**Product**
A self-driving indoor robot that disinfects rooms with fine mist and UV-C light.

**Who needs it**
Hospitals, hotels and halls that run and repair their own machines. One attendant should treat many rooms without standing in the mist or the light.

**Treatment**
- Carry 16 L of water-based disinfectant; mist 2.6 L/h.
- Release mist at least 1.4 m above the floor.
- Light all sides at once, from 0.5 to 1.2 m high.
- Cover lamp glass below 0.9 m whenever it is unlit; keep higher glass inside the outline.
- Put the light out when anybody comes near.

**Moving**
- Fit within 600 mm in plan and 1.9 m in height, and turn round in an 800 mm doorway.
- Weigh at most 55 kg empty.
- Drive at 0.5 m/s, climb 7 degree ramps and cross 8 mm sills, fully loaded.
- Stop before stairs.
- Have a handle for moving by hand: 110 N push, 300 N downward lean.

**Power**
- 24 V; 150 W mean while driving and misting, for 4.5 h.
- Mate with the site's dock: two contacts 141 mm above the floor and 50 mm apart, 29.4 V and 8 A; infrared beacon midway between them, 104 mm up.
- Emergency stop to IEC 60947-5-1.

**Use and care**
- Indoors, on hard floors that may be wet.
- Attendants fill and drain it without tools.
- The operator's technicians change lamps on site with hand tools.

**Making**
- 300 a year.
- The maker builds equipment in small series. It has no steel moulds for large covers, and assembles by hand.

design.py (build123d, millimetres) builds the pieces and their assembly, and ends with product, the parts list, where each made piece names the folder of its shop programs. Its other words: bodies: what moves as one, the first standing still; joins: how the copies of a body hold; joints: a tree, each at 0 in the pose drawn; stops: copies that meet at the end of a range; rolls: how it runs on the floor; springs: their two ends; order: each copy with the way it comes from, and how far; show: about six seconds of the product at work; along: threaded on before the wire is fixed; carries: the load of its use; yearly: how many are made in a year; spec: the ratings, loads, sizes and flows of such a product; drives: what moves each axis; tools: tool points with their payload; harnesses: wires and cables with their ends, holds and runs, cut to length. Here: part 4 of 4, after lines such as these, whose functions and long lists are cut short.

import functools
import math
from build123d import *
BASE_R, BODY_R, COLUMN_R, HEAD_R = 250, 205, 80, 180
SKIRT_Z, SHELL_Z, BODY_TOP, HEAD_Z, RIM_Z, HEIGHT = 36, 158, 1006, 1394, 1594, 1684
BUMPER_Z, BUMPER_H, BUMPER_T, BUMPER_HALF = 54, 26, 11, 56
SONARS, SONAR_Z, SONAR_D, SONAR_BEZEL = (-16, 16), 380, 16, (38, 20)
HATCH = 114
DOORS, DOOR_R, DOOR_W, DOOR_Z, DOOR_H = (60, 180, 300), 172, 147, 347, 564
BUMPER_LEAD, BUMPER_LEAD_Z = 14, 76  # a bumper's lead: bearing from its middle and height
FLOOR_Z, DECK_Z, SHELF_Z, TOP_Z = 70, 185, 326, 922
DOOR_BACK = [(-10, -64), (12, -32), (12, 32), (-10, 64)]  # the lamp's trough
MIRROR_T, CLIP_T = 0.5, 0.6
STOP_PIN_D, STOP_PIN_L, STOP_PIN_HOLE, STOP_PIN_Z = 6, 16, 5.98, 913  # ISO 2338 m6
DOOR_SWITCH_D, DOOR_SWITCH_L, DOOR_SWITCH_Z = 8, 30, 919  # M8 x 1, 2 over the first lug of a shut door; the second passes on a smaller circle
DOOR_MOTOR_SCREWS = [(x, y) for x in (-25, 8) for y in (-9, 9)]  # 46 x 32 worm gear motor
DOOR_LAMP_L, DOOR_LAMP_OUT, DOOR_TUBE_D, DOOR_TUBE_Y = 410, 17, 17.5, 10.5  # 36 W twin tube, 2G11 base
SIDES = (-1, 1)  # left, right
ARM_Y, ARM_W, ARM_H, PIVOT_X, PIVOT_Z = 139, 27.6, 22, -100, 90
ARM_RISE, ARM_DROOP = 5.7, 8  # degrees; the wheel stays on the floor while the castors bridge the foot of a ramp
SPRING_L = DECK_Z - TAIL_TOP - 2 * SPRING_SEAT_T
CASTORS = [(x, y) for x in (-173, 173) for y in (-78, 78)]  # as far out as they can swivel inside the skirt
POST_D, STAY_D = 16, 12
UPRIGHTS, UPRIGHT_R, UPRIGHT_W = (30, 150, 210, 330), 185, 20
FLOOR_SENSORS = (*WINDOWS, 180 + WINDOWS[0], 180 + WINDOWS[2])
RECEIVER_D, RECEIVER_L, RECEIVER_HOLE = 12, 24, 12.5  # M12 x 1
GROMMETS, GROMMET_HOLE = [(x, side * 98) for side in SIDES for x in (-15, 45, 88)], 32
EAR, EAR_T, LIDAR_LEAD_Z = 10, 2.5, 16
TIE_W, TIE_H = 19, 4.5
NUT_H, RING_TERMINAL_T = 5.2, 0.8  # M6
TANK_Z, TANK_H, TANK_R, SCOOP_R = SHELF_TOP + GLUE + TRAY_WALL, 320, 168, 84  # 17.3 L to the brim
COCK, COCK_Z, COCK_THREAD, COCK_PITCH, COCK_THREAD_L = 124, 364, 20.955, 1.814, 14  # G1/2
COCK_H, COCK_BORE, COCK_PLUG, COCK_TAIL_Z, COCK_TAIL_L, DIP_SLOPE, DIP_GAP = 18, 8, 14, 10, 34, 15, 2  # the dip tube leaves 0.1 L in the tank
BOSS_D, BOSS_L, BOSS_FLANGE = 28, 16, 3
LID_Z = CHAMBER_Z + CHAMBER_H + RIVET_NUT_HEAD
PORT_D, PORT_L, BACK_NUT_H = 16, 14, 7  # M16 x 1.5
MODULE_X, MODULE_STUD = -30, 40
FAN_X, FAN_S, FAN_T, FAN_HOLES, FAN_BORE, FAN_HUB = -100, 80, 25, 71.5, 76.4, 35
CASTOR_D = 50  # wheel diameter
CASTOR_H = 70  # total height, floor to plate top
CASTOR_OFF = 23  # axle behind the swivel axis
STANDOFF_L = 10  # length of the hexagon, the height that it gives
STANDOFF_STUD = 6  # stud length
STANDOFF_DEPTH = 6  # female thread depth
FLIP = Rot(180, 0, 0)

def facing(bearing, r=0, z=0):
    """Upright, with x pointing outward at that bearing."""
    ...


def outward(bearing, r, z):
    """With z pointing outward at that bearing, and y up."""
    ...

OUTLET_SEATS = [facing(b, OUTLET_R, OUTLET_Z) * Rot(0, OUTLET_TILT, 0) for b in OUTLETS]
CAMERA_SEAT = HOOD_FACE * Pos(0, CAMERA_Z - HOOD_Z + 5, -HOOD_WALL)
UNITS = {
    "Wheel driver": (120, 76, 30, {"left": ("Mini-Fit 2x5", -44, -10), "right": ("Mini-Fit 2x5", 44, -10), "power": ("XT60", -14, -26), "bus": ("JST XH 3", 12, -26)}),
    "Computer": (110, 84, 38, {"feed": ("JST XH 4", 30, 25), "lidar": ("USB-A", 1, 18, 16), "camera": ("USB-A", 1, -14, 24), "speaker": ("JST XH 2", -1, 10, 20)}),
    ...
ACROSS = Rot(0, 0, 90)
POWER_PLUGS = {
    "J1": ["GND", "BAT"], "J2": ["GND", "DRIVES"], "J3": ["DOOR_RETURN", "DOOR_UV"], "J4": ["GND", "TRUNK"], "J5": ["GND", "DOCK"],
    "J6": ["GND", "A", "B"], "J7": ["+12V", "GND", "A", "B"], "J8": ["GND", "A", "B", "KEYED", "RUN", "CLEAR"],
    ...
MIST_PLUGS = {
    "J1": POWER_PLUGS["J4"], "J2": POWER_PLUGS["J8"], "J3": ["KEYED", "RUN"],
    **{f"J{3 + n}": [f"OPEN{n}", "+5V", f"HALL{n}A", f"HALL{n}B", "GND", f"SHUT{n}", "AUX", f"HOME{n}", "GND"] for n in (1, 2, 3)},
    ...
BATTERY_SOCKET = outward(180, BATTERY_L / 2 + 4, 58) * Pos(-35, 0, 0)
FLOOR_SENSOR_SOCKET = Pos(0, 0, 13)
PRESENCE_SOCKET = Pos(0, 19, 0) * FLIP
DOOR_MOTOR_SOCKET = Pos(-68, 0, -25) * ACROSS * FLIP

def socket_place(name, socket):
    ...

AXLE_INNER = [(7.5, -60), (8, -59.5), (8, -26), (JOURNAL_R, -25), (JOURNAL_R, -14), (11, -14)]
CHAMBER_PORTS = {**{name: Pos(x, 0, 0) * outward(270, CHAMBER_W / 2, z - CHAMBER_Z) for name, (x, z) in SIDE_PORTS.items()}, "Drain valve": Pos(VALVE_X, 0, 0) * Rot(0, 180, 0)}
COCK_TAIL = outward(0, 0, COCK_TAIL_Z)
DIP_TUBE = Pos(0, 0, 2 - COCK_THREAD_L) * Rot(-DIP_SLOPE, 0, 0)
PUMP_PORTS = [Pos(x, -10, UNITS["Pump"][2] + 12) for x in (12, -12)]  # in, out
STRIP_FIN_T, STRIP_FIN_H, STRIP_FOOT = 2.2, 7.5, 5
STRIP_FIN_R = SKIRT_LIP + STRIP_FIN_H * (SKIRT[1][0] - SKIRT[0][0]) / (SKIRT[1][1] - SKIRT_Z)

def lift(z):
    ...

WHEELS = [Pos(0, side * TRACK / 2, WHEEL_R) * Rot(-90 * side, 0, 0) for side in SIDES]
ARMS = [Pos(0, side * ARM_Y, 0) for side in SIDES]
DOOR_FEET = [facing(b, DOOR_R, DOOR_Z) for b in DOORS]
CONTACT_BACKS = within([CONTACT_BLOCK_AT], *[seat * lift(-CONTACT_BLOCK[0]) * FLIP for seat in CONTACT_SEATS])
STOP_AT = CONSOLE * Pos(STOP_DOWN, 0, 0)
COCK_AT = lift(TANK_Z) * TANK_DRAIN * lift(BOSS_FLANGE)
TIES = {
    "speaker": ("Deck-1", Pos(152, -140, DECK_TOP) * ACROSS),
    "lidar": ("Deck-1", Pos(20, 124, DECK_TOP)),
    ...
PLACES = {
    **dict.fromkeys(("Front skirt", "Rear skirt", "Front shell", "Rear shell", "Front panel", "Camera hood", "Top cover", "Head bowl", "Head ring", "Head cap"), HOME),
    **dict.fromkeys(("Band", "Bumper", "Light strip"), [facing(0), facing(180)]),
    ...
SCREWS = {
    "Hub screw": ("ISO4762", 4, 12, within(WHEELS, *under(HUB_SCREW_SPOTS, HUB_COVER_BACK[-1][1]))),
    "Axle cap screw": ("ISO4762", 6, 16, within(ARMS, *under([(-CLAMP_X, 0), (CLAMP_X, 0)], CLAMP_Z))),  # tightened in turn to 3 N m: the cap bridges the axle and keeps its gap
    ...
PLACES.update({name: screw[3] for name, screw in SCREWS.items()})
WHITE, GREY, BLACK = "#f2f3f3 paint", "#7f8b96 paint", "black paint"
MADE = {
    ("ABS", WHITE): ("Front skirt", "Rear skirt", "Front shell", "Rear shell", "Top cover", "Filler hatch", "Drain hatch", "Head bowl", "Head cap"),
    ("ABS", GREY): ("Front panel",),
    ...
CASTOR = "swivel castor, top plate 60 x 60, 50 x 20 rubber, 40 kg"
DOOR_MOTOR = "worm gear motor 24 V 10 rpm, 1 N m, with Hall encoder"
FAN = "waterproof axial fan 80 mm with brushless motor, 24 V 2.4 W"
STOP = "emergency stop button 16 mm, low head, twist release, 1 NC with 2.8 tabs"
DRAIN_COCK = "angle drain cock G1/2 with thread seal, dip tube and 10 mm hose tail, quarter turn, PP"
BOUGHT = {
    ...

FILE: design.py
    "Castor fork": (CASTOR, "zinc steel", "zinc steel", 93),
    "Castor wheel": (CASTOR, "rubber", "grey rubber", 33),
    "Battery": ("lithium-ion battery pack 24 V 35 Ah, 7S, with protection board and thermistor", "ABS", "blue plastic", 5000),
    "Wheel driver": ("two-channel brushless servo driver 24 V, 2 x 15 A peak, RS-485, shorts the windings without power", "aluminium", "black paint", 380),
    "Computer": ("fanless navigation computer 12 V 15 W with Wi-Fi and inertial unit", "aluminium", "dark grey paint", 480),
    "Lidar": ("scanning lidar 25 m, USB, 5 V 2 W", "PC", "#8a97a0 plastic", 190),
    "Speaker": ("boxed loudspeaker 8 ohm 3 W", "ABS", "black plastic", 45),
    "Ballast": ("electronic ballast 24 V for three UV-C tubes", "aluminium", "aluminium", 290),
    "Mist converter": ("potted step-up converter 24 V to 45 V, 4 A", "aluminium", "aluminium", 190),
    "Pump": ("diaphragm pump 24 V 5 W, 0.4 L/min, PP and FKM", "PP", "dark grey plastic", 140),
    "Floor sensor": ("infrared time-of-flight distance sensor 5 V", "ABS", "black plastic", 4),
    "Dock receiver": ("infrared beacon receiver M12 x 1, 5 V, with leads", "PC", "black plastic", 5),
    "Receiver nut": ("lock nut M12 x 1", "brass", "nickel", 4),
    "Presence sensor": ("radar presence sensor 24 GHz, 150 degrees, 8 m, 24 V 0.5 W, contact closed while it has power and finds nobody", "ABS", "white plastic", 12),
    "Door switch": ("inductive proximity sensor M8 x 1 x 30, range 3 mm, 24 V, open collector, with leads", "stainless steel", "stainless steel", 12),
    "Door switch nut": ("lock nut M8 x 1", "brass", "nickel", 3),
    "Door pin liner": ("flanged insulating bush 8.5 x 10 x 26, nylon", "PA6", "black plastic", 1),
    "Full lamp": ("LED pilot lamp 6 mm, 24 V 0.2 W, with leads", "PC", "#aab4b8 plastic", 2),
    "Sonar": ("twin ultrasonic ranger for a 16 mm hole, 5 V", "ABS", "grey plastic", 10),
    "Depth camera": ("depth camera module, USB, 5 V 2 W", "PC", "black plastic", 25),
    "Bumper": ("self-adhesive safety edge 26 x 11, 500 long, with contact strip", "rubber EPDM", "black rubber", 120),
    "Light strip": ("blue LED strip in a silicone edge profile, 760 long, 24 V 3.5 W, self-adhesive", "silicone", "#1428ff plastic", 40),
    "Power switch": ("latching push switch 16 mm, 36 V 5 A", "stainless steel", "stainless steel", 18),
    "Stop switch": (STOP, "PA6", "grey plastic", 10),
    "Stop button": (STOP, "PA6", "#a01810 plastic", 6),
    "Panel nut": ("panel nut M16 x 1", "brass", "nickel", 3),
    "Standoff": ("male-female hexagon standoff M3 x 10 + 6, 5.5 across flats, brass", "brass", "brass", 2),
    "Grommet": ("rubber grommet for a 32 mm hole, 6 mm panel", "rubber", "black rubber", 4),
    "Screen grommet": ("rubber grommet for a 25 mm hole, 1 mm panel", "rubber", "black rubber", 2),
    "Pad": ("self-adhesive sponge rubber pad 20 x 5", "rubber EPDM", "black rubber", 0.7),
    "Tank pad": ("self-adhesive EPDM foam pad 30 x 15", "foam", "black rubber", 1.6),
    "Head seal": ("EPDM foam cord 10 mm, joined to a ring", "foam", "white rubber", 35),
    "Tie mount": ("self-adhesive cable tie mount 19 x 19", "PA6", "white plastic", 0.8),
    "Door motor": (DOOR_MOTOR, "zinc alloy", "zinc alloy", 160),
    "Door motor shaft": (DOOR_MOTOR, "steel", "steel", 9),
    "Door lamp": ("UV-C twin-tube lamp 36 W, 2G11", "glass", "#cdf3ff plastic", 105),
    "Door lamp holder": ("lamp holder 2G11 with leads", "PBT-GF30 V0", "white plastic", 22),
    "Door lamp clip": ("spring clip for a twin tube", "stainless spring steel 301", "stainless steel", 4),
    "Column lamp": ("UV-C tube lamp 21 W, T5, 436 long, four-pin base", "glass", "#cdf3ff plastic", 55),
    "Column lamp holder": ("four-pin lamp holder with foot and leads", "PBT-GF30 V0", "white plastic", 20),
    "Column lamp clip": ("spring clip 19 mm", "stainless spring steel 301", "blackened steel", 5),
    "Mist module": ("ultrasonic mist module, four discs, 1.7 MHz, 45 V 130 W, IP67", "stainless steel 316", "stainless steel", 620),
    "Sealing washer": ("sealing washer 5 x 12", "rubber FKM", "black rubber", 0.3),
    "Port washer": ("sealing washer 16 x 22", "rubber FKM", "black rubber", 0.5),
    "Back nut": ("back nut M16 x 1.5, PP", "PP", "white plastic", 1.5),
    "Gland": ("long-thread cable gland M16 x 1.5 for 4 to 8 mm, PP", "PP", "grey plastic", 8),
    "Rivet nut": ("sealed closed-end rivet nut M4, grip 3.5 to 5, A4", "stainless steel 316", "stainless steel", 2.5),
    "Fan frame": (FAN, "PBT-GF30", "black plastic", 50),
    "Fan rotor": (FAN, "PBT-GF30", "dark grey plastic", 30),
    "Drain valve": ("solenoid valve 24 V 4 W, open at rest, PP and FKM", "PP", "dark grey plastic", 95),
    "Drain boss": ("spin-weld boss G1/2, HDPE", "HDPE", "#e4e6dc plastic", 7),
    "Drain cock": (DRAIN_COCK, "PP", "white plastic", 16),
    "Drain cock handle": (DRAIN_COCK, "PP", "blue plastic", 3),
    "Drain hose": ("silicone hose 14 x 10, 340 long", "silicone", "white rubber", 30),
    "Hose clamp": ("ear hose clamp 14.5, stainless", "stainless steel 304", "stainless steel", 2),
    "Suction lance": ("suction lance with strainer, 25 mm bung, 6 mm push-in", "PP", "white plastic", 20),
    "Inlet fitting": ("bulkhead push-in fitting M16 x 1.5, 6 mm, PP", "PP", "white plastic", 6),
    "Tank float switch": ("reed float switch with two floats, long stem, 25 mm bung", "PP", "white plastic", 34),
    "Chamber float switch": ("reed float switch, side entry, M16 x 1.5", "PP", "white plastic", 12),
    "Filler gasket": ("self-adhesive closed-cell EPDM foam tape 5 x 3, 275 long", "foam", "black rubber", 0.6),
    "Filler seal": ("push-in tank grommet for 50 mm pipe", "rubber EPDM", "black rubber", 8),
    "Pipe seal": ("push-in tank grommet for 25 mm pipe", "rubber EPDM", "black rubber", 5),
    "Return seal": ("push-in tank grommet for 10 mm pipe", "rubber EPDM", "black rubber", 2),
    "Filler magnet": ("self-adhesive magnet strip 4 x 1, 270 long", "ferrite", "black plastic", 4),
    "Drain magnet": ("self-adhesive magnet strip 4 x 1, 350 long", "ferrite", "black plastic", 5),
    "Hatch pull": ("flush pull 36 x 42", "ABS", "#46566e plastic", 6),
    "Drain pull": ("flush pull 48 x 30", "ABS", "#f2f3f3 plastic", 6),
}
STANDARD = {"Bearing inner ring": "BEARING 6003", "Bearing outer ring": "BEARING 6003", "Hub seal": "ORING 113.5x1.5", "Riser seal": "ORING 74.5x2.5",
            "Door stop": f"ISO2338 {STOP_PIN_D}x{STOP_PIN_L}", "Door lug nut": "ISO4032 M6",
            "Droop nut": "ISO4032 M6", "Contact nut": "ISO4032 M6", "Terminal nut": "ISO4032 M6", "Module nut": "ISO4032 M5", "Clinch nut": "CLINCH M4",
            **{name: f"{standard} {'' if standard == 'TAPPING' else 'M'}{d}x{length}" for name, (standard, d, length, _) in SCREWS.items()}}


def thread(male, d, pitch, z0, z1, x=0, y=0):
    return {"male": male, "d": d, "pitch": pitch, "from": [x, y, z0], "to": [x, y, z1]}


THREADS = {
    "Pivot screw": [thread(True, 8, 1.25, -2.8, -13)],
    "Buffer": [thread(True, 6, 1, 0, -12)],
    "Charging contact": [thread(True, 6, 1, -10, -30)],
    "Standoff": [thread(True, 3, 0.5, -0.75, -STANDOFF_STUD), thread(False, 3, 0.5, STANDOFF_L, STANDOFF_L - STANDOFF_DEPTH)],
    "Mist module": [thread(True, 5, 0.8, 0, -13, side * MODULE_STUD) for side in SIDES],
    "Door motor": [thread(False, 3, 0.5, 0, -6, x, y) for x, y in DOOR_MOTOR_SCREWS],
    "Panel nut": [thread(False, 16, 1, 0, 3)],
    "Door switch": [thread(True, DOOR_SWITCH_D, 1, DOOR_SWITCH_L, 0)],
    "Door switch nut": [thread(False, DOOR_SWITCH_D, 1, 0, 4)],
    "Dock receiver": [thread(True, RECEIVER_D, 1, 0, -RECEIVER_L)],
    "Receiver nut": [thread(False, RECEIVER_D, 1, 0, 4)],
    **dict.fromkeys(("Stop switch", "Power switch"), [thread(True, 16, 1, 0, -12)]),
    **dict.fromkeys(CHAMBER_PORTS, [thread(True, PORT_D, 1.5, 0, -PORT_L)]),
    "Back nut": [thread(False, PORT_D, 1.5, 0, BACK_NUT_H)],
    "Rivet nut": [thread(False, 4, 0.7, -6, -15.5)],
    "Drain boss": [thread(False, COCK_THREAD, COCK_PITCH, 0, -BOSS_L)],
    "Drain cock": [thread(True, COCK_THREAD, COCK_PITCH, 0, -COCK_THREAD_L)],
}
PIECES = {
    **{name: {"folder": name.lower().replace(" ", "_"), "material": material, "finish": finish} for (material, finish), names in MADE.items() for name in names},
    **{name: dict(zip(("bought", "material", "finish", "grams"), row)) for name, row in BOUGHT.items()},
    **{name: {"bought": sold} for name, sold in STANDARD.items()},
}
for name, threads in THREADS.items():
    PIECES[name]["threads"] = threads
for name in ("Shell screw", "Top cover screw", "Head cap screw"):
    PIECES[name]["finish"] = WHITE
for name in ("Skirt screw", "Screen screw"):
    PIECES[name]["finish"] = "blackened steel"
for name in ("Lid screw", "Baffle screw", "Fan screw", "Head screw", "Module nut"):
    PIECES[name].update(material="stainless steel 316", finish="stainless steel")
PIECES["Riser seal"]["material"] = "rubber EPDM"  # wetted by the disinfectant
for name in ("Circlip", "Door lamp clip", "Column lamp clip"):
    PIECES[name]["flexible"] = True


# ---------------------------------------------------------------- bodies, joints and drives
def each(name, first=1, last=None):
    """The names of a piece's copies."""
    return [f"{name}-{n}" for n in range(first, (last or len(PLACES[name])) + 1)]


def share(n, count, *names):
    """The copies that belong to the nth of so many like sub-assemblies."""
    return [copy for name in names for size in [len(PLACES[name]) // count] for copy in each(name, (n - 1) * size + 1, n * size)]


def place_of(copy):
    name, _, n = copy.rpartition("-")
    return PLACES[name][int(n) - 1]


def point(place):
    return [round(v, 3) for v in place.position]


def axis(place):
    return [round(v, 5) for v in Plane(place).z_dir]


def hinge(name, carrier, place, **more):
    return {"name": name, "type": "hinge", "on": carrier, "moves": name, "at": point(place), "axis": axis(place), **more}


BODIES = {"frame": ["Floor plate-1"], "fan": ["Fan rotor-1"], "stop button": ["Stop button-1"], "drain cock": ["Drain cock handle-1"]}
JOINTS = [hinge("fan", "frame", place_of("Fan rotor-1")),
          {"name": "stop button", "type": "slide", "on": "frame", "moves": "stop button", "at": point(STOP_AT), "axis": axis(STOP_AT * FLIP), "range": [0, 4],
           "holds_by": ["Stop switch-1", "Stop button-1"]},
          hinge("drain cock", "frame", COCK_AT * lift(COCK_TAIL_Z), range=[0, 90], holds_by=["Drain cock-1", "Drain cock handle-1"])]
DRIVES = [{"joint": "fan", "by": ["Fan frame-1", "Fan rotor-1"], "rated": 0.004, "peak": 0.008, "speed": 18000}]
STOPS, SPRINGS, ROLLERS = [], [], []
TANK_SEALS = ["Filler seal-1", "Return seal-1", *each("Pipe seal", 1, 3)]
JOINS = [
    *[[a, b, "glue"] for a, b in (
        ("Band-1", "Front skirt-1"), ("Band-2", "Rear skirt-1"), ("Bumper-1", "Front skirt-1"), ("Bumper-2", "Rear skirt-1"),
        ("Light strip-1", "Front skirt-1"), ("Light strip-2", "Rear skirt-1"), ("Front panel-1", "Front shell-1"), ("Camera hood-1", "Front panel-1"),
        ("Depth camera-1", "Camera hood-1"), ("Sonar-1", "Front shell-1"), ("Sonar-2", "Front shell-1"), ("Filler seat-1", "Rear shell-1"),
        ("Drain seat-1", "Rear shell-1"), ("Filler magnet-1", "Filler hatch-1"), ("Drain magnet-1", "Drain hatch-1"), ("Hatch pull-1", "Filler hatch-1"),
        ("Battery mat-1", "Floor plate-1"), ("Drip tray-1", "Shelf-1"), ("Spill pipe-1", "Drip tray-1"), ("Riser socket-1", "Chamber lid-1"), ("Riser socket-2", "Head bowl-1"),
        ("Drain pull-1", "Drain hatch-1"), ("Filler gasket-1", "Filler seat-1"), ("Full lamp-1", "Rear shell-1"),
        ("Column gasket-1", "Top cover-1"), ("Head ring-1", "Head bowl-1"), ("Head seal-1", "Head ring-1"))],
    *[[pad, holder, "glue"] for pad, holder in zip(each("Pad"), each("Battery strap") + each("Battery stop"))],
    *[[pad, "Tank plate-1", "glue"] for pad in each("Tank pad")],
    *[[clinch, bracket, "press"] for clinch, bracket in zip(each("Clinch nut"), each("Cover bracket"))],
    *[[rivet, "Mist chamber-1", "crimp"] for rivet in each("Rivet nut")],  # pulled up with the setting tool until they bulge under the rim
    ["Riser-1", "Riser seal-1", "press"],  # it stands in its socket, where the O-ring grips it, and has 3 to spare above
    ["Drain boss-1", "Tank-1", "weld"],  # spin-welded
    *[[mount, carrier, "glue"] for mount, (carrier, _) in zip(each("Tie mount"), TIES.values())],
    *[[outlet, "Head cap-1", "glue"] for outlet in each("Outlet")],
    *[[lining, "Column-1", "glue"] for lining in each("Column mirror") + each("Lamp boot")],
    ["Drain hose-1", "Drain cock-1", "press"], ["Hose clamp-1", "Drain hose-1", "crimp"],
    *[[clip, lamp, "clamp"] for kind in ("Door", "Column") for clip, lamp in zip(each(f"{kind} lamp clip"), each(f"{kind} lamp"))],
    *[[seal, "Tank-1", "press"] for seal in TANK_SEALS],
    *[[a, b, "press"] for a, b in (("Filler neck-1", "Filler seal-1"), ("Suction lance-1", "Pipe seal-2"), ("Tank float switch-1", "Pipe seal-3"),
                                   ("Pipe seal-4", "Mist chamber-1"), ("Overflow pipe-1", "Pipe seal-4"))],
    ["Filler magnet-1", "Filler seat-1", "magnet"], ["Drain magnet-1", "Drain seat-1", "magnet"],
]
for n, side in enumerate(("left", "right"), 1):
    arm, wheel, across = f"{side} arm", f"{side} wheel", Rot(-90, 0, 0)
    BODIES[arm] = share(n, 2, "Swing arm", "Pivot bush", "Axle cap", "Axle cap screw", "Droop screw", "Droop nut", "Axle", "Key", "Circlip", "Stator", "Winding",
                        "Encoder board", "Motor lead", "Lead sleeve", "Lead seal", "Bearing inner ring") + [f"Spring seat-{n}", f"Spring seat screw-{n}"]
    BODIES[wheel] = share(n, 2, "Hub", "Hub cover", "Hub screw", "Hub seal", "Hub plug", "Magnet ring", "Encoder ring", "Tyre", "Bearing outer ring")
    JOINTS += [hinge(arm, "frame", ARMS[n - 1] * Pos(PIVOT_X, 0, PIVOT_Z) * across, range=[-ARM_RISE, ARM_DROOP]),
               hinge(wheel, arm, Pos(WHEELS[n - 1].position) * across * FLIP)]
    STOPS += [{"joint": arm, "at": -ARM_RISE, "between": [f"Swing arm-{n}", f"Buffer-{n}"]}, {"joint": arm, "at": ARM_DROOP, "between": [f"Droop screw-{n}", "Floor plate-1"]}]
    SPRINGS.append({"copy": f"Spring-{n}", "from": ["frame", point(place_of(f"Spring-{n}") * lift(SPRING_L))], "to": [arm, point(place_of(f"Spring-{n}"))]})
    DRIVES.append({"joint": wheel, "by": [f"Stator-{n}", f"Magnet ring-{n}"], "rated": 5, "peak": 12, "speed": 405})
    ROLLERS.append([wheel, f"Tyre-{n}"])
    JOINS += [[f"Tyre-{n}", f"Hub-{n}", "press"], [f"Hub plug-{n}", f"Hub-{n}", "press"], [f"Magnet ring-{n}", f"Hub-{n}", "glue"],
              [f"Encoder ring-{n}", f"Hub cover-{n}", "glue"],
              [f"Lead seal-{n}", f"Axle-{n}", "press"], [f"Lead sleeve-{n}", f"Lead seal-{n}", "press"],
              [f"Bearing outer ring-{2 * n - 1}", f"Hub cover-{n}", "press"], [f"Bearing outer ring-{2 * n}", f"Hub-{n}", "press"],
              *[[ring, f"Axle-{n}", "press"] for ring in share(n, 2, "Bearing inner ring")], *[[bush, f"Swing arm-{n}", "press"] for bush in share(n, 2, "Pivot bush")]]
for n in range(1, len(CASTORS) + 1):
    BODIES.update({f"castor {n}": [f"Castor fork-{n}"], f"castor wheel {n}": [f"Castor wheel-{n}"]})
    JOINTS += [hinge(f"castor {n}", "frame", place_of(f"Castor fork-{n}")),
               hinge(f"castor wheel {n}", f"castor {n}", place_of(f"Castor wheel-{n}") * Pos(-CASTOR_OFF, 0, CASTOR_D / 2 - CASTOR_H) * Rot(90, 0, 0))]
    ROLLERS.append([f"castor wheel {n}", f"Castor wheel-{n}"])
DOOR_NAMES = ("left door", "rear door", "right door")
for n, door in enumerate(DOOR_NAMES, 1):
    BODIES[door] = share(n, 3, "Door", "Door end", "Door pin", "Door hub", "Door mirror", "Door lamp holder", "Door lamp", "Door lamp clip", "Door motor shaft",
                         "Door pin liner", "Door lug", "Door lug nut", "Door end screw", "Door pivot screw", "Door set screw") + share(n, 6, "Lamp holder screw", "Lamp clip screw")
    JOINTS.append(hinge(door, "frame", DOOR_FEET[n - 1], range=[0, 180]))
    DRIVES.append({"joint": door, "by": [f"Door motor-{n}", f"Door motor shaft-{n}"], "rated": 1, "peak": 2, "speed": 60})
    STOPS += [{"joint": door, "at": at, "between": [lug, f"Door stop-{n}"]} for at, lug in zip((180, 0), share(n, 3, "Door lug"))]
    JOINS += [[f"Door mirror-{n}", f"Door-{n}", "glue"], [f"Door stop-{n}", "Top plate-1", "press"], [f"Door pin liner-{n}", f"Door pin-{n}", "press"]]

# ---------------------------------------------------------------- order of assembly
ABOVE, BELOW, AHEAD, BEHIND = [0, 0, 1], [0, 0, -1], [-1, 0, 0], [1, 0, 0]


def put(copies, way=ABOVE, travel=60):
    return {"put": [copies] if isinstance(copies, str) else copies, "from": way, "travel": travel}


def drive_in(copies, travel=40):
    """Steps for screws and the like, each from the side of its head."""
    ways = {tuple(axis(place_of(copy))): None for copy in copies}
    return [put([copy for copy in copies if tuple(axis(place_of(copy))) == way], list(way), travel) for way in ways]


def group(name, first, *steps):
    return {"group": name, "steps": [{"put": [first]}, *steps]}


def tie_mounts(plate):
    return drive_in([mount for mount, (carrier, _) in zip(each("Tie mount"), TIES.values()) if carrier == plate])


def fitted_with(carriers, parts, side=Location(), travel=60):
    """Each carrier gets its part on the bench, and is then put from above."""
    return [step for carrier, part in zip(carriers, parts)
            for step in (group(carrier.lower(), carrier, put(part, axis(place_of(part) * side), travel)), put(f"@{carrier.lower()}", ABOVE, travel))]


def brackets(first, last=None):
    return fitted_with(each("Cover bracket", first, last), each("Clinch nut", first, last)) + drive_in(each("Bracket screw", first, last))


def floor_sensor_steps(n):
    mine = functools.partial(share, n, len(FLOOR_SENSORS))
    return [group(f"floor sensor {n}", f"Sensor bracket-{n}", *drive_in(mine("Floor sensor")), *drive_in(mine("Sensor screw"))), put(f"@floor sensor {n}", ABOVE, 120)]


def door_motor_steps(n):
    mine = functools.partial(share, n, 3)
    return [group(f"door motor {n}", f"Motor plate-{n}", put(mine("Door motor", "Door motor shaft")), *drive_in(mine("Door motor screw"))), put(f"@door motor {n}")]


def wheel_steps(n):
    out, inboard = axis(WHEELS[n - 1]), axis(WHEELS[n - 1] * FLIP)
    mine = functools.partial(share, n, 2)
    bearing = lambda k: [f"Bearing inner ring-{k}", f"Bearing outer ring-{k}"]
    return [
        group(f"hub {n}", f"Hub-{n}", put(bearing(2 * n), inboard), put(mine("Magnet ring"), inboard), put(mine("Tyre"), inboard)),
        group(f"hub cover {n}", f"Hub cover-{n}", put(bearing(2 * n - 1), out), put(mine("Encoder ring"), out), put(mine("Hub seal"), out)),
        group(f"motor {n}", f"Axle-{n}", put(mine("Key"), axis(WHEELS[n - 1] * Rot(-90, 0, 0))),
              {"put": mine("Motor lead", "Lead sleeve"), "in_place": "threaded"}, put(mine("Lead seal"), inboard),
              put(mine("Stator", "Winding", "Encoder board"), out), put(mine("Circlip"), out), put(f"@hub {n}", out, 80), put(f"@hub cover {n}", inboard, 80),
              *drive_in(mine("Hub screw")), put(mine("Hub plug"), out)),
        group(f"arm {n}", f"Swing arm-{n}", *drive_in(mine("Pivot bush")), put(f"Spring seat-{n}"), put(f"Spring seat screw-{n}"), put(mine("Droop nut")),
              put(mine("Droop screw")), put(f"@motor {n}", out), put(mine("Axle cap"), BELOW, 90), *drive_in(mine("Axle cap screw"))),
        put(f"@arm {n}", ABOVE, 200), *drive_in(mine("Pivot screw"), 60),
    ]


def door_steps(n):
    mine = functools.partial(share, n, 3)
    inward, ends, pivots, fixings = axis(place_of(f"Door mirror-{n}")), mine("Door end"), mine("Door pivot screw"), mine("Door end screw")
    return [
        group(f"door foot {n}", ends[0], put(mine("Door pin"), BELOW), *drive_in(pivots[:2]), put(mine("Door pin liner"))),
        group(f"door head {n}", ends[1], put(mine("Door hub")), *drive_in(pivots[2:] + mine("Door lug")), *drive_in(mine("Door lug nut"))),
        group(f"door {n}", f"Door-{n}", put(mine("Door mirror"), inward), put(mine("Door lamp holder", "Door lamp clip"), inward),
              *drive_in(share(n, 6, "Lamp holder screw", "Lamp clip screw")), put(mine("Door lamp"), ABOVE, 500),
              put(f"@door foot {n}", BELOW), put(f"@door head {n}"), *drive_in(fixings)),
        put(f"@door {n}", ABOVE, 650),
    ]


AT_HATCH = axis(outward(HATCH, 0, 0))
IN_HATCH = axis(outward(HATCH + 180, 0, 0))
ORDER = [
    # Base
    {"put": ["Floor plate-1"]},
    *[put(share(n, 4, "Castor plate", "Castor fork", "Castor wheel"), BELOW) for n in range(1, len(CASTORS) + 1)], *drive_in(each("Castor screw"), 20),
    put(each("Pivot block") + each("Base post")), *drive_in(each("Floor screw")),
    *wheel_steps(1), *wheel_steps(2),
    *brackets(1, 8),
    *[step for n in range(1, len(FLOOR_SENSORS) + 1) for step in floor_sensor_steps(n)], *drive_in(each("Sensor bracket screw")),
    group("contacts", "Contact block-1", *drive_in(each("Charging contact") + ["Dock receiver-1"]), *drive_in(each("Contact nut") + ["Receiver nut-1"])),
    put("@contacts"), *drive_in(each("Contact block screw")),
    put("Battery mat-1", ABOVE, 130), put("Battery-1", ABOVE, 130), *fitted_with(each("Battery strap"), each("Pad"), FLIP, 130),
    group("front stop", "Battery stop-1", put("Pad-3", BEHIND)), {"put": ["@front stop"], "path": [[-12, 0, 0], [0, 0, 130]]},
    group("rear stop", "Battery stop-2", put("Pad-4", AHEAD)), {"put": ["@rear stop"], "path": [[20, 0, 0], [0, 0, 130]]},
    *drive_in(each("Strap screw")), put(each("Spring"), ABOVE, 90),
    group("deck", "Deck-1", put(each("Grommet")), *tie_mounts("Deck-1"), put(each("Buffer post") + each("Spring seat", 3), BELOW), *drive_in(each("Deck screw", 5) + each("Spring seat screw", 3)),
          *drive_in(each("Buffer")), put(each("Body post")), *drive_in(each("Body post screw"))),
    put("@deck", ABOVE, 100), *drive_in(each("Deck screw", 1, 4)),
    *brackets(9, 18), *fitted_with(["Lidar screen-1"], ["Screen grommet-1"], travel=150), *drive_in(each("Screen screw"), 20),
    put(["Wheel driver-1", "Computer-1", "Speaker-1", "Lidar-1"], ABOVE, 150), *drive_in(each("Unit screw", 1, 16) + each("Standoff", 1, 6)),
    put("Power board-1", ABOVE, 150), *drive_in(each("Board screw", 1, 6)), *drive_in(each("Terminal nut"), 20),
    group("front skirt", "Front skirt-1", put(["Band-1", "Bumper-1"], AHEAD, 280), put("Light strip-1", BEHIND, 280)),
    group("rear skirt", "Rear skirt-1", put(["Band-2", "Bumper-2"], BEHIND, 280), put("Light strip-2", AHEAD, 280), *drive_in(["Power switch-1"]), *drive_in(["Panel nut-2"])),
    put("@front skirt", AHEAD, 280), put("@rear skirt", BEHIND, 280), *drive_in(each("Skirt screw")),
    # Body frame
    group("body frame", "Shelf-1", *tie_mounts("Shelf-1"), put(each("Upright") + each("Seam rail") + each("Tank stay")), put(["Ballast-1"] + each("Door bearing"), BELOW),
          *drive_in(each("Shelf screw") + each("Door bearing screw") + each("Unit screw", 17, 20))),
    put("@body frame"), *drive_in(each("Sunk screw")),
    # Tank and mist unit
    group("tray", "Drip tray-1", put("Spill pipe-1", BELOW)), put("@tray", ABOVE, 900),
    group("tank", "Tank-1", *drive_in(["Drain boss-1"]), put(TANK_SEALS), *drive_in(["Suction lance-1", "Tank float switch-1"], 340),
          {"put": ["Drain cock-1", "Drain cock handle-1"], "path": [[(COCK_THREAD_L + 0.5) * v for v in axis(COCK_AT)], [130 * v for v in axis(COCK_AT * DIP_TUBE)]]},
          group("hose", "Drain hose-1", put("Hose clamp-1", axis(COCK_AT * COCK_TAIL * FLIP), 20)), put("@hose", axis(COCK_AT * COCK_TAIL), 160)),
    put("@tank", ABOVE, 620),
    group("tank plate", "Tank plate-1", put(each("Tank pad"), BELOW), put(each("Chamber stay") + each("Filler stay") + ["Pump-1"]),
          *drive_in(each("Chamber screw", 1, 3) + each("Filler screw") + each("Unit screw", 21, 24))),
    put("@tank plate", ABOVE, 300), *drive_in(each("Tank plate screw")),
    put("Filler neck-1", ABOVE, 300),
    group("lid", "Chamber lid-1", put("Baffle-1", BELOW), *drive_in(each("Baffle screw")), put("Riser socket-1"), put("Riser seal-1"),
          put(["Fan frame-1", "Fan rotor-1"]), *drive_in(each("Fan screw"))),
    group("chamber", "Mist chamber-1", put(each("Rivet nut")), put(each("Sealing washer", 1, 2), ABOVE, 180), put("Mist module-1", ABOVE, 180),
          *drive_in(each("Module nut") + each("Port washer") + ["Pipe seal-4"]), *drive_in([f"{name}-1" for name in CHAMBER_PORTS], 60),
          *[{"put": [back_nut], "path": [[0, -50, 0], [-10, 0, 0], [0, 0, 120]]} for back_nut in each("Back nut", 1, 3)], put("Back nut-4", ABOVE, 180), put("Overflow pipe-1", BELOW, 120),
          put("Lid gasket-1"), put("@lid"), *drive_in(each("Lid screw"))),
    put("@chamber", ABOVE, 300), *drive_in(each("Chamber screw", 4)),
    # Doors, top plate and column
    *door_steps(1), *door_steps(2), *door_steps(3),
    group("top", "Top plate-1", put(each("Door stop") + each("Door switch")), put(each("Door switch nut")), *tie_mounts("Top plate-1"), *brackets(19),
          *drive_in(each("Presence sensor")), *drive_in(each("Presence sensor screw")), put(each("Column lamp holder") + ["Ballast-2", "Mist converter-1"]),
          *drive_in(each("Lamp holder screw", 7) + each("Unit screw", 25) + each("Standoff", 7)),
          put("Mist board-1"), *drive_in(each("Board screw", 7)), put(["Column-1"] + each("Cover stay")), *drive_in(each("Top plate screw", 1, 7)),
          put(each("Lamp boot"), ABOVE, 460), put(each("Column mirror"), ABOVE, 420), *drive_in(each("Column lamp clip")), *drive_in(each("Lamp clip screw", 4)),
          put(each("Column lamp"), ABOVE, 460)),
    put("@top"), *drive_in(each("Top plate screw", 8)),
    *door_motor_steps(1), *door_motor_steps(2), *door_motor_steps(3), *drive_in(each("Motor plate screw") + each("Door set screw")),
    # Skin
    group("camera", "Camera hood-1", put("Depth camera-1", axis(CAMERA_SEAT * FLIP))),
    group("front shell", "Front shell-1", *drive_in(each("Sonar")), put("Front panel-1", AHEAD), put("@camera", AHEAD)),
    put("@front shell", AHEAD, 280), *drive_in(each("Shell screw", 1, 10)),
    group("handle", "Handle-1", *[put(mount, axis(place_of(mount) * Rot(90, 0, 0))) for mount in each("Handle mount")], *drive_in(each("Handle set screw"))),
    group("rear shell", "Rear shell-1", put(["Filler seat-1", "Drain seat-1"], IN_HATCH), put("Filler gasket-1", IN_HATCH), put("@handle", BEHIND, 200), put(each("Handle block"), ABOVE, 70),
          *drive_in(each("Handle screw", 1, 4)), put("Full lamp-1", AT_HATCH)),
    put("@rear shell", BEHIND, 280), *drive_in(each("Shell screw", 11) + each("Handle screw", 5)),
    group("filler hatch", "Filler hatch-1", put("Filler magnet-1", IN_HATCH), put("Hatch pull-1", AT_HATCH)), put("@filler hatch", AT_HATCH),
    group("drain hatch", "Drain hatch-1", put("Drain magnet-1", IN_HATCH), put("Drain pull-1", AT_HATCH)), put("@drain hatch", AT_HATCH),
    group("top cover", "Top cover-1", *drive_in(["Stop switch-1", "Stop button-1"]), *drive_in(["Panel nut-1"]), put("Column gasket-1", BELOW)),
    put("@top cover", ABOVE, 520), *drive_in(each("Top cover screw")),
    # Head
    put("Riser-1", ABOVE, 540),
    group("bowl", "Head bowl-1", put("Riser socket-2", BELOW), put("Riser seal-2", BELOW), put("Head ring-1"), put("Head seal-1")),
    put("@bowl"), put(each("Sealing washer", 3), ABOVE, 220), *drive_in(each("Head screw")),
    group("cap", "Head cap-1", *drive_in(each("Outlet"))), put("@cap"), *drive_in(each("Head cap screw")),
]


# ---------------------------------------------------------------- wiring
# Rails. The battery gives 24 V (29.4 V full), 18 A on level ground with mist and lamps on, through XT60 and the power board's 25 A fuse:
#   DRIVES 15 A fuse, relay K1: wheel driver, and from it both hub motors with their Hall sensors and encoders ("Left motor", "Right motor")
#   DOOR_UV 7.5 A, K2 and a transistor in the return: lower ballast and the three door lamps
#   TRUNK 15 A, K3: mist board. It switches the mist converter (8 A fuse; 45 V, 3 A) and, by a relay and a transistor, the upper ballast (5 A fuse);
#     door motors and switches, presence sensors, pump, valve, fan and the "full" lamp hang on its 3 A fuse; encoders, switches and floats are its inputs
#   DOCK 10 A, ideal diode: the contacts charge with 8 A, also a flat or switched-off robot, and never carry the battery's voltage
#   KEYED 3 A, behind the power switch: light strips, 12 V 2 A (computer, and by USB lidar and camera; speaker), 5 V 2 A (floor sensors, dock receiver, sonars, bumpers)
#   RUN is KEYED behind the stop button. K4 holds itself on it and passes it on as SAFE to the coils of K1 and K3; after a stop it stays off until it is reset.
#   CLEAR is RUN behind the three presence sensors, which need TRUNK. It feeds the coils of both lamp relays. Each relay's output is read back.
# The wheels have no friction brake: the driver brakes them electrically. It starts them at 0.5 m/s2, and reverses at 0.2 m/s.
PLUMB, ALONG_Y = [0, 0, 1], [0, 1, 0]
COLOURS = {"GND": "black", "+5V": "orange", "+12V": "yellow", "A": "green", "B": "white", **dict.fromkeys(("BAT", "DRIVES", "DOOR_UV", "COLUMN_UV", "MIST", "TRUNK", "AUX", "KEYED"), "red")}
OTHER_COLOURS = ("blue", "brown", "grey", "violet")
MARKED = "a coloured sleeve that matches its socket"


def on_board(board, ref, **more):
    return {"board": f"{board} board-1", "ref": ref, "keyed": MARKED, **more}


def on_piece(copy, by, place, **more):
    """An end at a place given in the piece's own coordinates. A unit's own leads are threaded first and then go into their housing."""
    where = place_of(copy) * place
    return {"on": copy, "by": by, "at": point(where), "out": axis(where), "row": axis(where * Rot(0, 90, 0)), "fitted_in_place": by == "lead", **more}


def on_unit(copy, socket, **more):
    name = copy.rpartition("-")[0]
    return on_piece(copy, UNITS[name][3][socket][0], socket_place(name, socket), keyed=MARKED, **more)


def mounted(name, across):
    """A tie on one of the tie mounts, round a bundle of that diameter."""
    place = TIES[name][1]
    return {"tie": f"Tie mount-{list(TIES).index(name) + 1}", "at": point(place * lift(TIE_H + across / 2)), "along": axis(place * Rot(0, 90, 0))}


def tied(copy, bearing, away, z):
    """A tie round a post, for an upright bundle so far from its axis toward that bearing."""
    x, y, _ = place_of(copy).position
    return {"tie": copy, "at": point(Pos(x, y, 0) * facing(bearing, away, z)), "along": PLUMB}


def round_at(bearing, r, z):
    return point(facing(bearing, r, z))


def grommet(n, *heights):
    return [[*GROMMETS[n - 1], DECK_Z + z] for z in heights]


def wires(nets, a, b, size, amps=0.05, first=1):
    """A wire for each net, from pin first of a onward to pin 1 of b onward."""
    return [[net, f"{a}.{first + k}", f"{b}.{1 + k}", f"{size} {COLOURS.get(net, OTHER_COLOURS[k % 4])}", amps] for k, net in enumerate(nets)]


def fanned(nets, counts, size, amps=0.05):
    """Wires from the board's plug to several ends, which take so many of its pins in turn."""
    rows = []
    for end, count in counts.items():
        rows += wires(nets[len(rows):len(rows) + count], "board", end, size, amps, len(rows) + 1)
    return rows


def harness(name, after, ends, holds, runs, cover=None, **content):
    """Runs are given without their free lengths, which stand in FREE."""
    lengths, laid = iter(FREE[name]), []
    for run in runs:
        via = [step for stop in run[:-1] for step in ([stop, next(lengths)] if isinstance(stop, str) else [stop])] + run[-1:]
        laid.append({"via": via, "cover": cover} if cover else via)
    return {"name": name, "after": after, "ends": ends, "holds": holds, "runs": laid, **content}


def link(name, after, a, way, b, cover=None, **content):
    """A harness without branches; way: its holds and points in turn."""
    holds = {f"t{k}": step for k, step in enumerate(way) if isinstance(step, dict)}
    return harness(name, after, {"a": a, "b": b}, holds, [["a", *[f"t{k}" if isinstance(step, dict) else step for k, step in enumerate(way)], "b"]], cover, **content)


def ready_made(kind, d, **more):
    return [{"kind": kind, "d": d, "from": "a", "to": "b", **more}]


FREE = {
    "Battery": [270], "Drive power": [110], "Drive bus": [70], "Computer": [170], "Speaker": [90, 115], "Lidar": [240, 160], "Dock": [265, 70, 70],
    "Floor sensors": [190, 130, 280, 105, 175], "Rear sensors": [235, 85, 135, 175, 285], "Door ballast": [110], "Suction hose": [170], "Feed hose": [215],
    "Mist power": [165, 115], "Column ballast": [275], "Mist module": [520, 135], "Wet side": [160, 200, 165, 335, 165, 125, 90],
    "Trunk": [245, 265, 122, 122, 122, 122, 160, 135], "Stop button": [260, 100], "Camera": [510, 240], "Sonars": [230, 135, 130],
    "Presence sensors": [320, 145, 140, 220, 55], "Full lamp": [210, 285],
    "Left motor": [265], "Right motor": [265], "Front skirt lead": [275, 29], "Front skirt": [190, 60, 80], "Rear skirt lead": [190, 29],
    "Rear skirt": [190, 60, 80, 110], "Door lamp 1": [195, 140], "Door motor 1": [345, 75, 85], "Column lamp 1": [225], "Door lamp 2": [195, 120],
    "Door motor 2": [160, 75, 85], "Column lamp 2": [75], "Door lamp 3": [195, 140], "Door motor 3": [120, 75, 135], "Column lamp 3": [220],
}
BASE_STEP, BODY_STEP, TOP_STEP, DOOR_STEP = "Board screw-1", "Sunk screw-1", "Column lamp-1", "Motor plate screw-1"
TRUNK_TIES = ["foot", "low", "middle", "high", "head"]
FILAMENTS, SENSING = ["F1", "F2", "F3", "F4"], ["+5V", "GND", "HU", "HV", "HW", "EA", "EB"]
HARNESSES = [
    link("Battery", BASE_STEP, on_piece("Battery-1", "XT60", BATTERY_SOCKET), [[158, -60, 136], [125, -98, 140], *grommet(3, -15, 20), [84, -88, 250]],
         on_board("Power", "J1"), wires=wires(POWER_PLUGS["J1"], "a", "b", "AWG12 silicone", 18)),
    link("Drive power", BASE_STEP, on_board("Power", "J2"), [[15, -10, 256]], on_unit("Wheel driver-1", "power"), wires=wires(POWER_PLUGS["J2"], "a", "b", "AWG14 silicone", 8)),
    link("Drive bus", BASE_STEP, on_board("Power", "J6"), [[-10, 12, 242]], on_unit("Wheel driver-1", "bus"), "twisted", wires=wires(POWER_PLUGS["J6"], "a", "b", "AWG26")),
    link("Computer", BASE_STEP, on_board("Power", "J7"), [[30, 58, 238], [110, 45, 252]], on_unit("Computer-1", "feed"), "twisted",
         wires=wires(POWER_PLUGS["J7"], "a", "b", "AWG22", 1.3)),
    link("Speaker", BASE_STEP, on_unit("Computer-1", "speaker"), [[152, -110, 202], mounted("speaker", 2.2), [125, -180, 200]], on_unit("Speaker-1", "in"), "twisted",
         wires=wires(["SPEAK1", "SPEAK2"], "a", "b", "AWG24", 0.6)),
    link("Lidar", BASE_STEP, on_piece("Lidar-1", "lead", outward(90, UNITS["Lidar"][1] / 2, LIDAR_LEAD_Z)), [[-103, 30, 207], [-75, 105, 202], mounted("lidar", 3.5), [118, 122, 204]],
         on_unit("Computer-1", "lidar"), cables=ready_made("USB cable", 3.5, amps=0.4)),
    harness("Dock", BASE_STEP,
            {"board": on_board("Power", "J5"), **{end: {"on": f"Charging contact-{n}", "by": "ring M6", "at": point(CONTACT_BACKS[n - 1] * lift(NUT_H)), "out": axis(outward(180 + 90 * way, 0, 0)),
                                                      "row": axis(CONTACT_BACKS[n - 1])} for n, end, way in ((1, "minus", 1), (2, "plus", -1))}},
            {"fork": mounted("dock", 5)}, [["board", [72, 85, 245], *grommet(6, 20, -12), [115, 70, 168], [140, 10, 176], "fork"], ["fork", "minus"], ["fork", "plus"]],
            wires=[["GND", "board.1", "minus.1", "AWG16 silicone black", 8], ["DOCK", "board.2", "plus.1", "AWG16 silicone red", 8]]),
    harness("Floor sensors", BASE_STEP, {"board": on_board("Power", "J9"), **{f"s{n}": on_piece(f"Floor sensor-{n}", "JST PH 3", FLOOR_SENSOR_SOCKET, keyed=MARKED) for n in (1, 2, 3)}},
            {"side": mounted("sensors", 3.6), "fork": mounted("sensor fork", 3.6)},
            [["board", [38, -88, 230], *grommet(2, 12, -10), [25, -78, 168], "side", [-110, -70, 178], "fork"],
             ["fork", [-195, 0, 172], [-190, 80, 168], round_at(-47, 212, 150), "s1"], ["fork", [-195, -20, 155], "s2"], ["fork", [-185, -90, 165], round_at(47, 212, 150), "s3"]],
            wires=fanned(POWER_PLUGS["J9"], dict.fromkeys(("s1", "s2", "s3"), 3), "AWG26")),
    harness("Rear sensors", BASE_STEP, {"board": on_board("Power", "J13"), "beacon": on_piece("Dock receiver-1", "lead", lift(-RECEIVER_L) * FLIP),
                                        **{f"s{n}": on_piece(f"Floor sensor-{n}", "JST PH 3", FLOOR_SENSOR_SOCKET, keyed=MARKED) for n in (4, 5)}},
            {"side": mounted("rear sensors", 3.6), "fork": mounted("rear fork", 3.6)},
            [["board", [15, -60, 240], [48, -90, 232], *grommet(2, 12, -10), [62, -70, 170], "side", "fork"], ["fork", [200, -40, 160], [185, -8, 112], "beacon"],
             ["fork", [195, -90, 168], round_at(133, 212, 150), "s4"], ["fork", [208, 0, 174], [195, 80, 170], round_at(227, 212, 150), "s5"]], "ties",
            wires=fanned(POWER_PLUGS["J13"], dict.fromkeys(("s4", "s5", "beacon"), 3), "AWG26")),

    link("Door ballast", BODY_STEP, on_board("Power", "J3"), [[40, 22, 252], [2, 14, 266]], on_unit("Ballast-1", "power"), wires=wires(POWER_PLUGS["J3"], "a", "b", "AWG18 silicone", 5)),
    link("Suction hose", "Tank plate screw-1", on_piece("Suction lance-1", "fitting", lift(24)), [[68, 100, 770]], on_piece("Pump-1", "fitting", PUMP_PORTS[0]),
         cables=ready_made("PE hose 6x4", 6)),
    link("Feed hose", "Chamber screw-4", on_piece("Pump-1", "fitting", PUMP_PORTS[1]), [[80, 78, 780], [85, 112, 810], [55, 130, 816]], on_piece("Inlet fitting-1", "fitting", lift(18)),
         cables=ready_made("PE hose 6x4", 6)),
    link("Mist power", TOP_STEP, on_board("Mist", "J8"), [[-20, 140, 975], mounted("converter", 5), [-128, 70, 975]], on_unit("Mist converter-1", "in"),
         wires=wires(MIST_PLUGS["J8"], "a", "b", "AWG16 silicone", 6)),
    link("Column ballast", TOP_STEP, on_board("Mist", "J9"), [[120, 50, 988], [128, -40, 988], [98, -112, 988]], on_unit("Ballast-2", "power"),
         wires=wires(MIST_PLUGS["J9"], "a", "b", "AWG16 silicone", 3)),
    link("Mist module", "Top plate screw-8", on_unit("Mist converter-1", "out", fitted_in_place=True),
         [[-112, 60, 985], [-60, 150, 985], [52, 166, 978], round_at(244, 184, TOP_Z), [50, 150, 870],
          {"by": "Gland-1", "at": point(place_of("Gland-1") * lift(12)), "along": ALONG_Y}, [4, 25, 815]],
         on_piece("Mist module-1", "lead", Pos(40, 15, 28)), cables=ready_made("2x0.5 cable", 5, cores=[["+45V", "1", "1", "red", 3], ["0V", "2", "2", "black", 3]])),
    harness("Wet side", "Top plate screw-8",
            {"board": on_board("Mist", "J7", fitted_in_place=True), "pump": on_unit("Pump-1", "in"), "valve": on_piece("Drain valve-1", "lead", Pos(0, 30, 0) * outward(0, 13, 20)),
             "fan": on_piece("Fan frame-1", "lead", Pos(25, 0, 0) * outward(270, FAN_S / 2, 12)), "tank": on_piece("Tank float switch-1", "lead", lift(24)),
             "level": on_piece("Chamber float switch-1", "lead", lift(12))},
            {"upper": mounted("wet", 4.6), "lower": tied("Chamber stay-3", 200, STAY_D / 2 + 2, 760)},
            [["board", [72, 160, 968], round_at(240.5, 185, TOP_Z), [70, 150, 908], "upper"], ["upper", [-5, 100, 880], "lower"], ["upper", [-30, 62, 895], "fan"],
             ["lower", [0, 125, 710], [70, 160, 695], [125, 105, 695], [105, 58, 695], "pump"], ["lower", [-12, 60, 692], "valve"], ["lower", [15, 118, 722], "tank"],
             ["lower", [5, 100, 742], "level"]], "ties",
            wires=fanned(MIST_PLUGS["J7"], {"pump": 2, "valve": 2, "fan": 2, "level": 2, "tank": 3}, "AWG24", 0.2)),
    # A and B lie in the braid as a twisted pair
    harness("Trunk", "Top plate screw-8", {"power": on_board("Power", "J4"), "bus": on_board("Power", "J8"), "feed": on_board("Mist", "J1"), "link": on_board("Mist", "J2")},
            {name: tied("Upright-3", 300, UPRIGHT_W / 2 + 4.5, 400 + 120 * k) for k, name in enumerate(TRUNK_TIES)},
            [["power", [80, 70, 262], round_at(217, 184, SHELF_Z - 10), "foot"], ["bus", [60, 92, 262], round_at(218, 188, SHELF_Z - 10), "foot"], TRUNK_TIES,
             ["head", round_at(217, 184, TOP_Z + 5), [132, 94, 985], "feed"], ["head", round_at(219, 188, TOP_Z + 5), [134, 106, 968], "link"]], "braid",
            wires=wires(POWER_PLUGS["J4"], "power", "feed", "AWG14 silicone", 10) + wires(POWER_PLUGS["J8"], "bus", "link", "AWG24")),
    link("Stop button", TOP_STEP, on_board("Mist", "J3"), [[-30, 170, 962], mounted("stop", 2.2), [-150, 28, 962]], on_piece("Stop switch-1", "spade 2.8", lift(-28) * FLIP, pitch=7),
         wires=wires(MIST_PLUGS["J3"], "a", "b", "AWG24", 0.1)),
    link("Camera", "@front shell", on_piece("Depth camera-1", "lead", lift(-9) * FLIP), [[-184, 0, 520], round_at(0, 187, SHELF_Z), [-165, 25, 298], mounted("camera", 3.5), [160, 112, 260], [174, 108, 222]],
         on_unit("Computer-1", "camera"), cables=ready_made("USB cable", 3.5, amps=0.4)),
    harness("Sonars", "@front shell", {"board": on_board("Power", "J10"), **{f"s{n}": on_piece(f"Sonar-{n}", "lead", lift(-18) * FLIP) for n in (1, 2)}}, {"fork": mounted("sonars", 3.4)},
            [["board", [-15, -62, 275], [-90, -15, 315], "fork"],
             *[["fork", round_at(bearing / 8, 186, SHELF_Z), round_at(0.7 * bearing, 178, SONAR_Z - 15), f"s{n}"] for n, bearing in enumerate(SONARS, 1)]], "ties",
            wires=fanned(POWER_PLUGS["J10"], {"s1": 4, "s2": 4}, "AWG26")),
    harness("Presence sensors", DOOR_STEP, {"board": on_board("Mist", "J10"), **{f"s{n}": on_piece(f"Presence sensor-{n}", "JST PH 4", PRESENCE_SOCKET, keyed=MARKED) for n in (1, 2, 3)}},
            {"right": mounted("watch right", 3.4), "rear": mounted("watch rear", 3.4)},
            [["board", round_at(262, 165, 982), round_at(300, 150, 978), round_at(320, 142, 950), "right", round_at(352, 155, 965), round_at(8, 150, 971), "s1"],
             ["board", round_at(215, 150, 985), "rear", round_at(180, 140, 975), round_at(140, 160, 975), "s2"], ["board", round_at(232, 155, 966), "s3"]], "ties",
            wires=fanned(MIST_PLUGS["J10"], dict.fromkeys(("s1", "s2", "s3"), 4), "AWG24")),
    link("Full lamp", "@rear shell", on_piece("Full lamp-1", "lead", lift(-14) * FLIP),
         [round_at(117, 174, 895), round_at(119, 186, TOP_Z), round_at(124, 174, 945), round_at(142, 172, 945), mounted("lamp", 2.8), round_at(180, 125, 975), round_at(235, 135, 990)],
         on_board("Mist", "J11"), wires=wires(MIST_PLUGS["J11"], "a", "b", "AWG24")),
]
for n, (name, side) in enumerate((("left", -1), ("right", 1)), 1):
    way = [[-5, side * 92, 110], *grommet(3 * n - 2, -15, 15), [-25, side * 84, 256]]
    mouth = lift(AXLE_INNER[0][1]) * FLIP
    cores = {str(k): point(WHEELS[n - 1] * mouth * core) for k, core in enumerate([*PolarLocations(1, 3), *PolarLocations(1.8, 7)], 1)}
    HARNESSES.append(link(f"{name.title()} motor", BASE_STEP, on_piece(f"Motor lead-{n}", "lead", mouth, pins=cores), way,
                          on_unit("Wheel driver-1", name, fitted_in_place=True), "braid",
                          wires=[[net, f"a.{k}", f"b.{k}", *(("AWG18 PTFE yellow", 6) if k < 4 else ("AWG26 PTFE grey", 0.05))] for k, net in enumerate(["U", "V", "W", *SENSING], 1)]))
# Each skirt unplugs from the base; its leads are long enough to draw it off first.
for n, (name, way, ref) in enumerate((("Front skirt", -1, "J12"), ("Rear skirt", 1, "J11")), 1):
    nets = POWER_PLUGS[ref]
    pair = {"by": f"JST SM {len(nets)}", "at": [way * 162, way * 116, 177], "row": ALONG_Y}
    ends = {"bumper": on_piece(f"Bumper-{n}", "lead", outward(180 + BUMPER_LEAD, BASE_R, BUMPER_LEAD_Z) * FLIP),
            "light": on_piece(f"Light strip-{n}", "lead", facing(181 + BUMPER_LEAD, STRIP_FIN_R - STRIP_FIN_T / 2, SKIRT_Z + STRIP_FIN_H) * ACROSS)}
    runs = [["plug", [way * 196, way * 122, 160], [way * 160, way * 105, 100], [way * 160, way * 66, 92], "fork"], ["fork", "bumper"], ["fork", [way * 224, way * 61, 74], "light"]]
    if "KEY" in nets:
        ends["switch"] = on_piece("Power switch-1", "solder", lift(-30) * FLIP, pitch=5)
        runs.append(["fork", [212, 62, 112], [180, 76, 136], "switch"])
    HARNESSES += [
        link(f"{name} lead", BASE_STEP, on_board("Power", ref), [[45, way * 88, 232], *grommet(3 * n - 1, 12, -12), mounted(name.lower(), 3.6)],
             {**pair, "out": [-way, 0, 0], "mates": f"{name}.plug"}, "sleeve", wires=wires(nets, "a", "b", "AWG22", 1.5 if "KEY" in nets else 0.2)),
        harness(name, f"@{name.lower()}", {"plug": {**pair, "out": [way, 0, 0], "mates": f"{name} lead.b"}, **ends}, {"fork": {"at": [way * 192, way * 54, 94], "along": AHEAD}}, runs,
                wires=[w for k, end in enumerate(ends) for w in wires(nets[2 * k:2 * k + 2], "plug", end, "AWG22", (0.05, 0.2, 1.5)[k], 2 * k + 1)]),
    ]
DOOR_MOTOR_WAYS = [[round_at(200, 94, 975), round_at(160, 92, 985), round_at(120, 92, 990), round_at(85, 110, 975)], [round_at(210, 115, 975)], [round_at(275, 120, 980)]]
COLUMN_LAMP_WAYS = [[round_at(12, 92, 975), round_at(55, 90, 992), round_at(88, 115, 985)], [round_at(120, 100, 978)], [round_at(228, 88, 978), round_at(185, 88, 994), round_at(152, 112, 982)]]
for n, (bearing, onward) in enumerate(zip(DOORS, (-1, -1, 1)), 1):
    inward = [round_at(bearing, DOOR_R, SHELF_Z - 12), round_at(bearing, DOOR_R - 22, SHELF_Z - 30), mounted(f"door {n}", 4.2), round_at(bearing, 70, 280)]
    HARNESSES += [
        link(f"Door lamp {n}", f"@door {n}", on_piece(f"Door lamp holder-{n}", "lead", Pos(DOOR_LAMP_OUT + MIRROR_T - DOOR_BACK[1][0], 0, -22) * ACROSS * FLIP), inward,
             on_unit("Ballast-1", "cba"[n - 1], fitted_in_place=True), wires=wires(FILAMENTS, "a", "b", "AWG22 silicone 600 V", 0.44)),
        harness(f"Door motor {n}", DOOR_STEP, {"board": on_board("Mist", f"J{3 + n}"), "motor": on_piece(f"Door motor-{n}", "JST PH 6", DOOR_MOTOR_SOCKET, keyed=MARKED),
                                               "switch": on_piece(f"Door switch-{n}", "lead", lift(DOOR_SWITCH_L))},
                {"fork": {"at": round_at(bearing, 132, 958), "along": axis(outward(bearing + 90, 0, 0))}},
                [["board", *DOOR_MOTOR_WAYS[n - 1], "fork"], ["fork", round_at(bearing + onward * 12, 118, 972), "motor"],
                 ["fork", round_at(bearing + onward * 10, 145, 968), round_at(bearing - 12, 160, 976), "switch"]], "sleeve",
                wires=fanned(MIST_PLUGS[f"J{3 + n}"], {"motor": 6, "switch": 3}, "AWG24", 0.3)),
        link(f"Column lamp {n}", TOP_STEP, on_piece(f"Column lamp holder-{n}", "lead", outward(180, 11, 14)), COLUMN_LAMP_WAYS[n - 1], on_unit("Ballast-2", "cba"[n - 1]), "ties",
             wires=wires(FILAMENTS, "a", "b", "AWG22 silicone 600 V", 0.4)),
    ]

product = {
    "name": "Mobile disinfection robot",
    "yearly": 300,
    "pieces": PIECES,
    "bodies": BODIES,
    "joins": JOINS,
    "joints": JOINTS,
    "stops": STOPS,
    "springs": SPRINGS,
    "drives": DRIVES,
    "rolls": {"along": AHEAD, "wheels": ROLLERS},
    "tools": [{"on": "Tank-1", "at": [0, 0, TANK_Z + TANK_H / 2], "payload_kg": 16}],
    "carries": [{"on": ["Tank-1"], "newtons": 160}],
    "harnesses": HARNESSES,
    "order": ORDER,
    "show": [
        {"move": {"roll": 450}, "seconds": 1.2},
        {"move": dict.fromkeys(DOOR_NAMES, 180), "seconds": 3},
        {"light": True, "seconds": 0.4},
        {"move": {"roll": 900, "fan": 7200}, "seconds": 1.5, "steady": True},
    ],
    "spec": {
        "size": [2 * (BASE_R + BUMPER_T), 2 * BASE_R, HEIGHT],
        "grams": 48400,
        "volts": 24,
        "watts": 150,  # the mean while it mists 2.6 L/h and drives, with the discs on for two thirds of the time; the lamps add 190
        "run_hours": 4.5,
        "loads": [{"on": "Handle-1", "newtons": 110, "way": AHEAD}, {"on": "Handle-1", "newtons": 300, "way": BELOW}],
        "flows": [{"of": "air", "bar": 0.0005, "in": [FAN_X, 27, LID_Z + 2], "out": point(OUTLET_SEATS[0] * lift(-4)), "bore": 20},  # one of four like outlets
                  {"of": "water", "bar": 0.03, "in": point(COCK_AT * DIP_TUBE * lift(-20)), "out": point(COCK_AT * COCK_TAIL * lift(COCK_TAIL_L - 4)),
                   "open": {"drain cock": 90}, "shut": {"drain cock": 0}, "bore": 6}],
    },
}
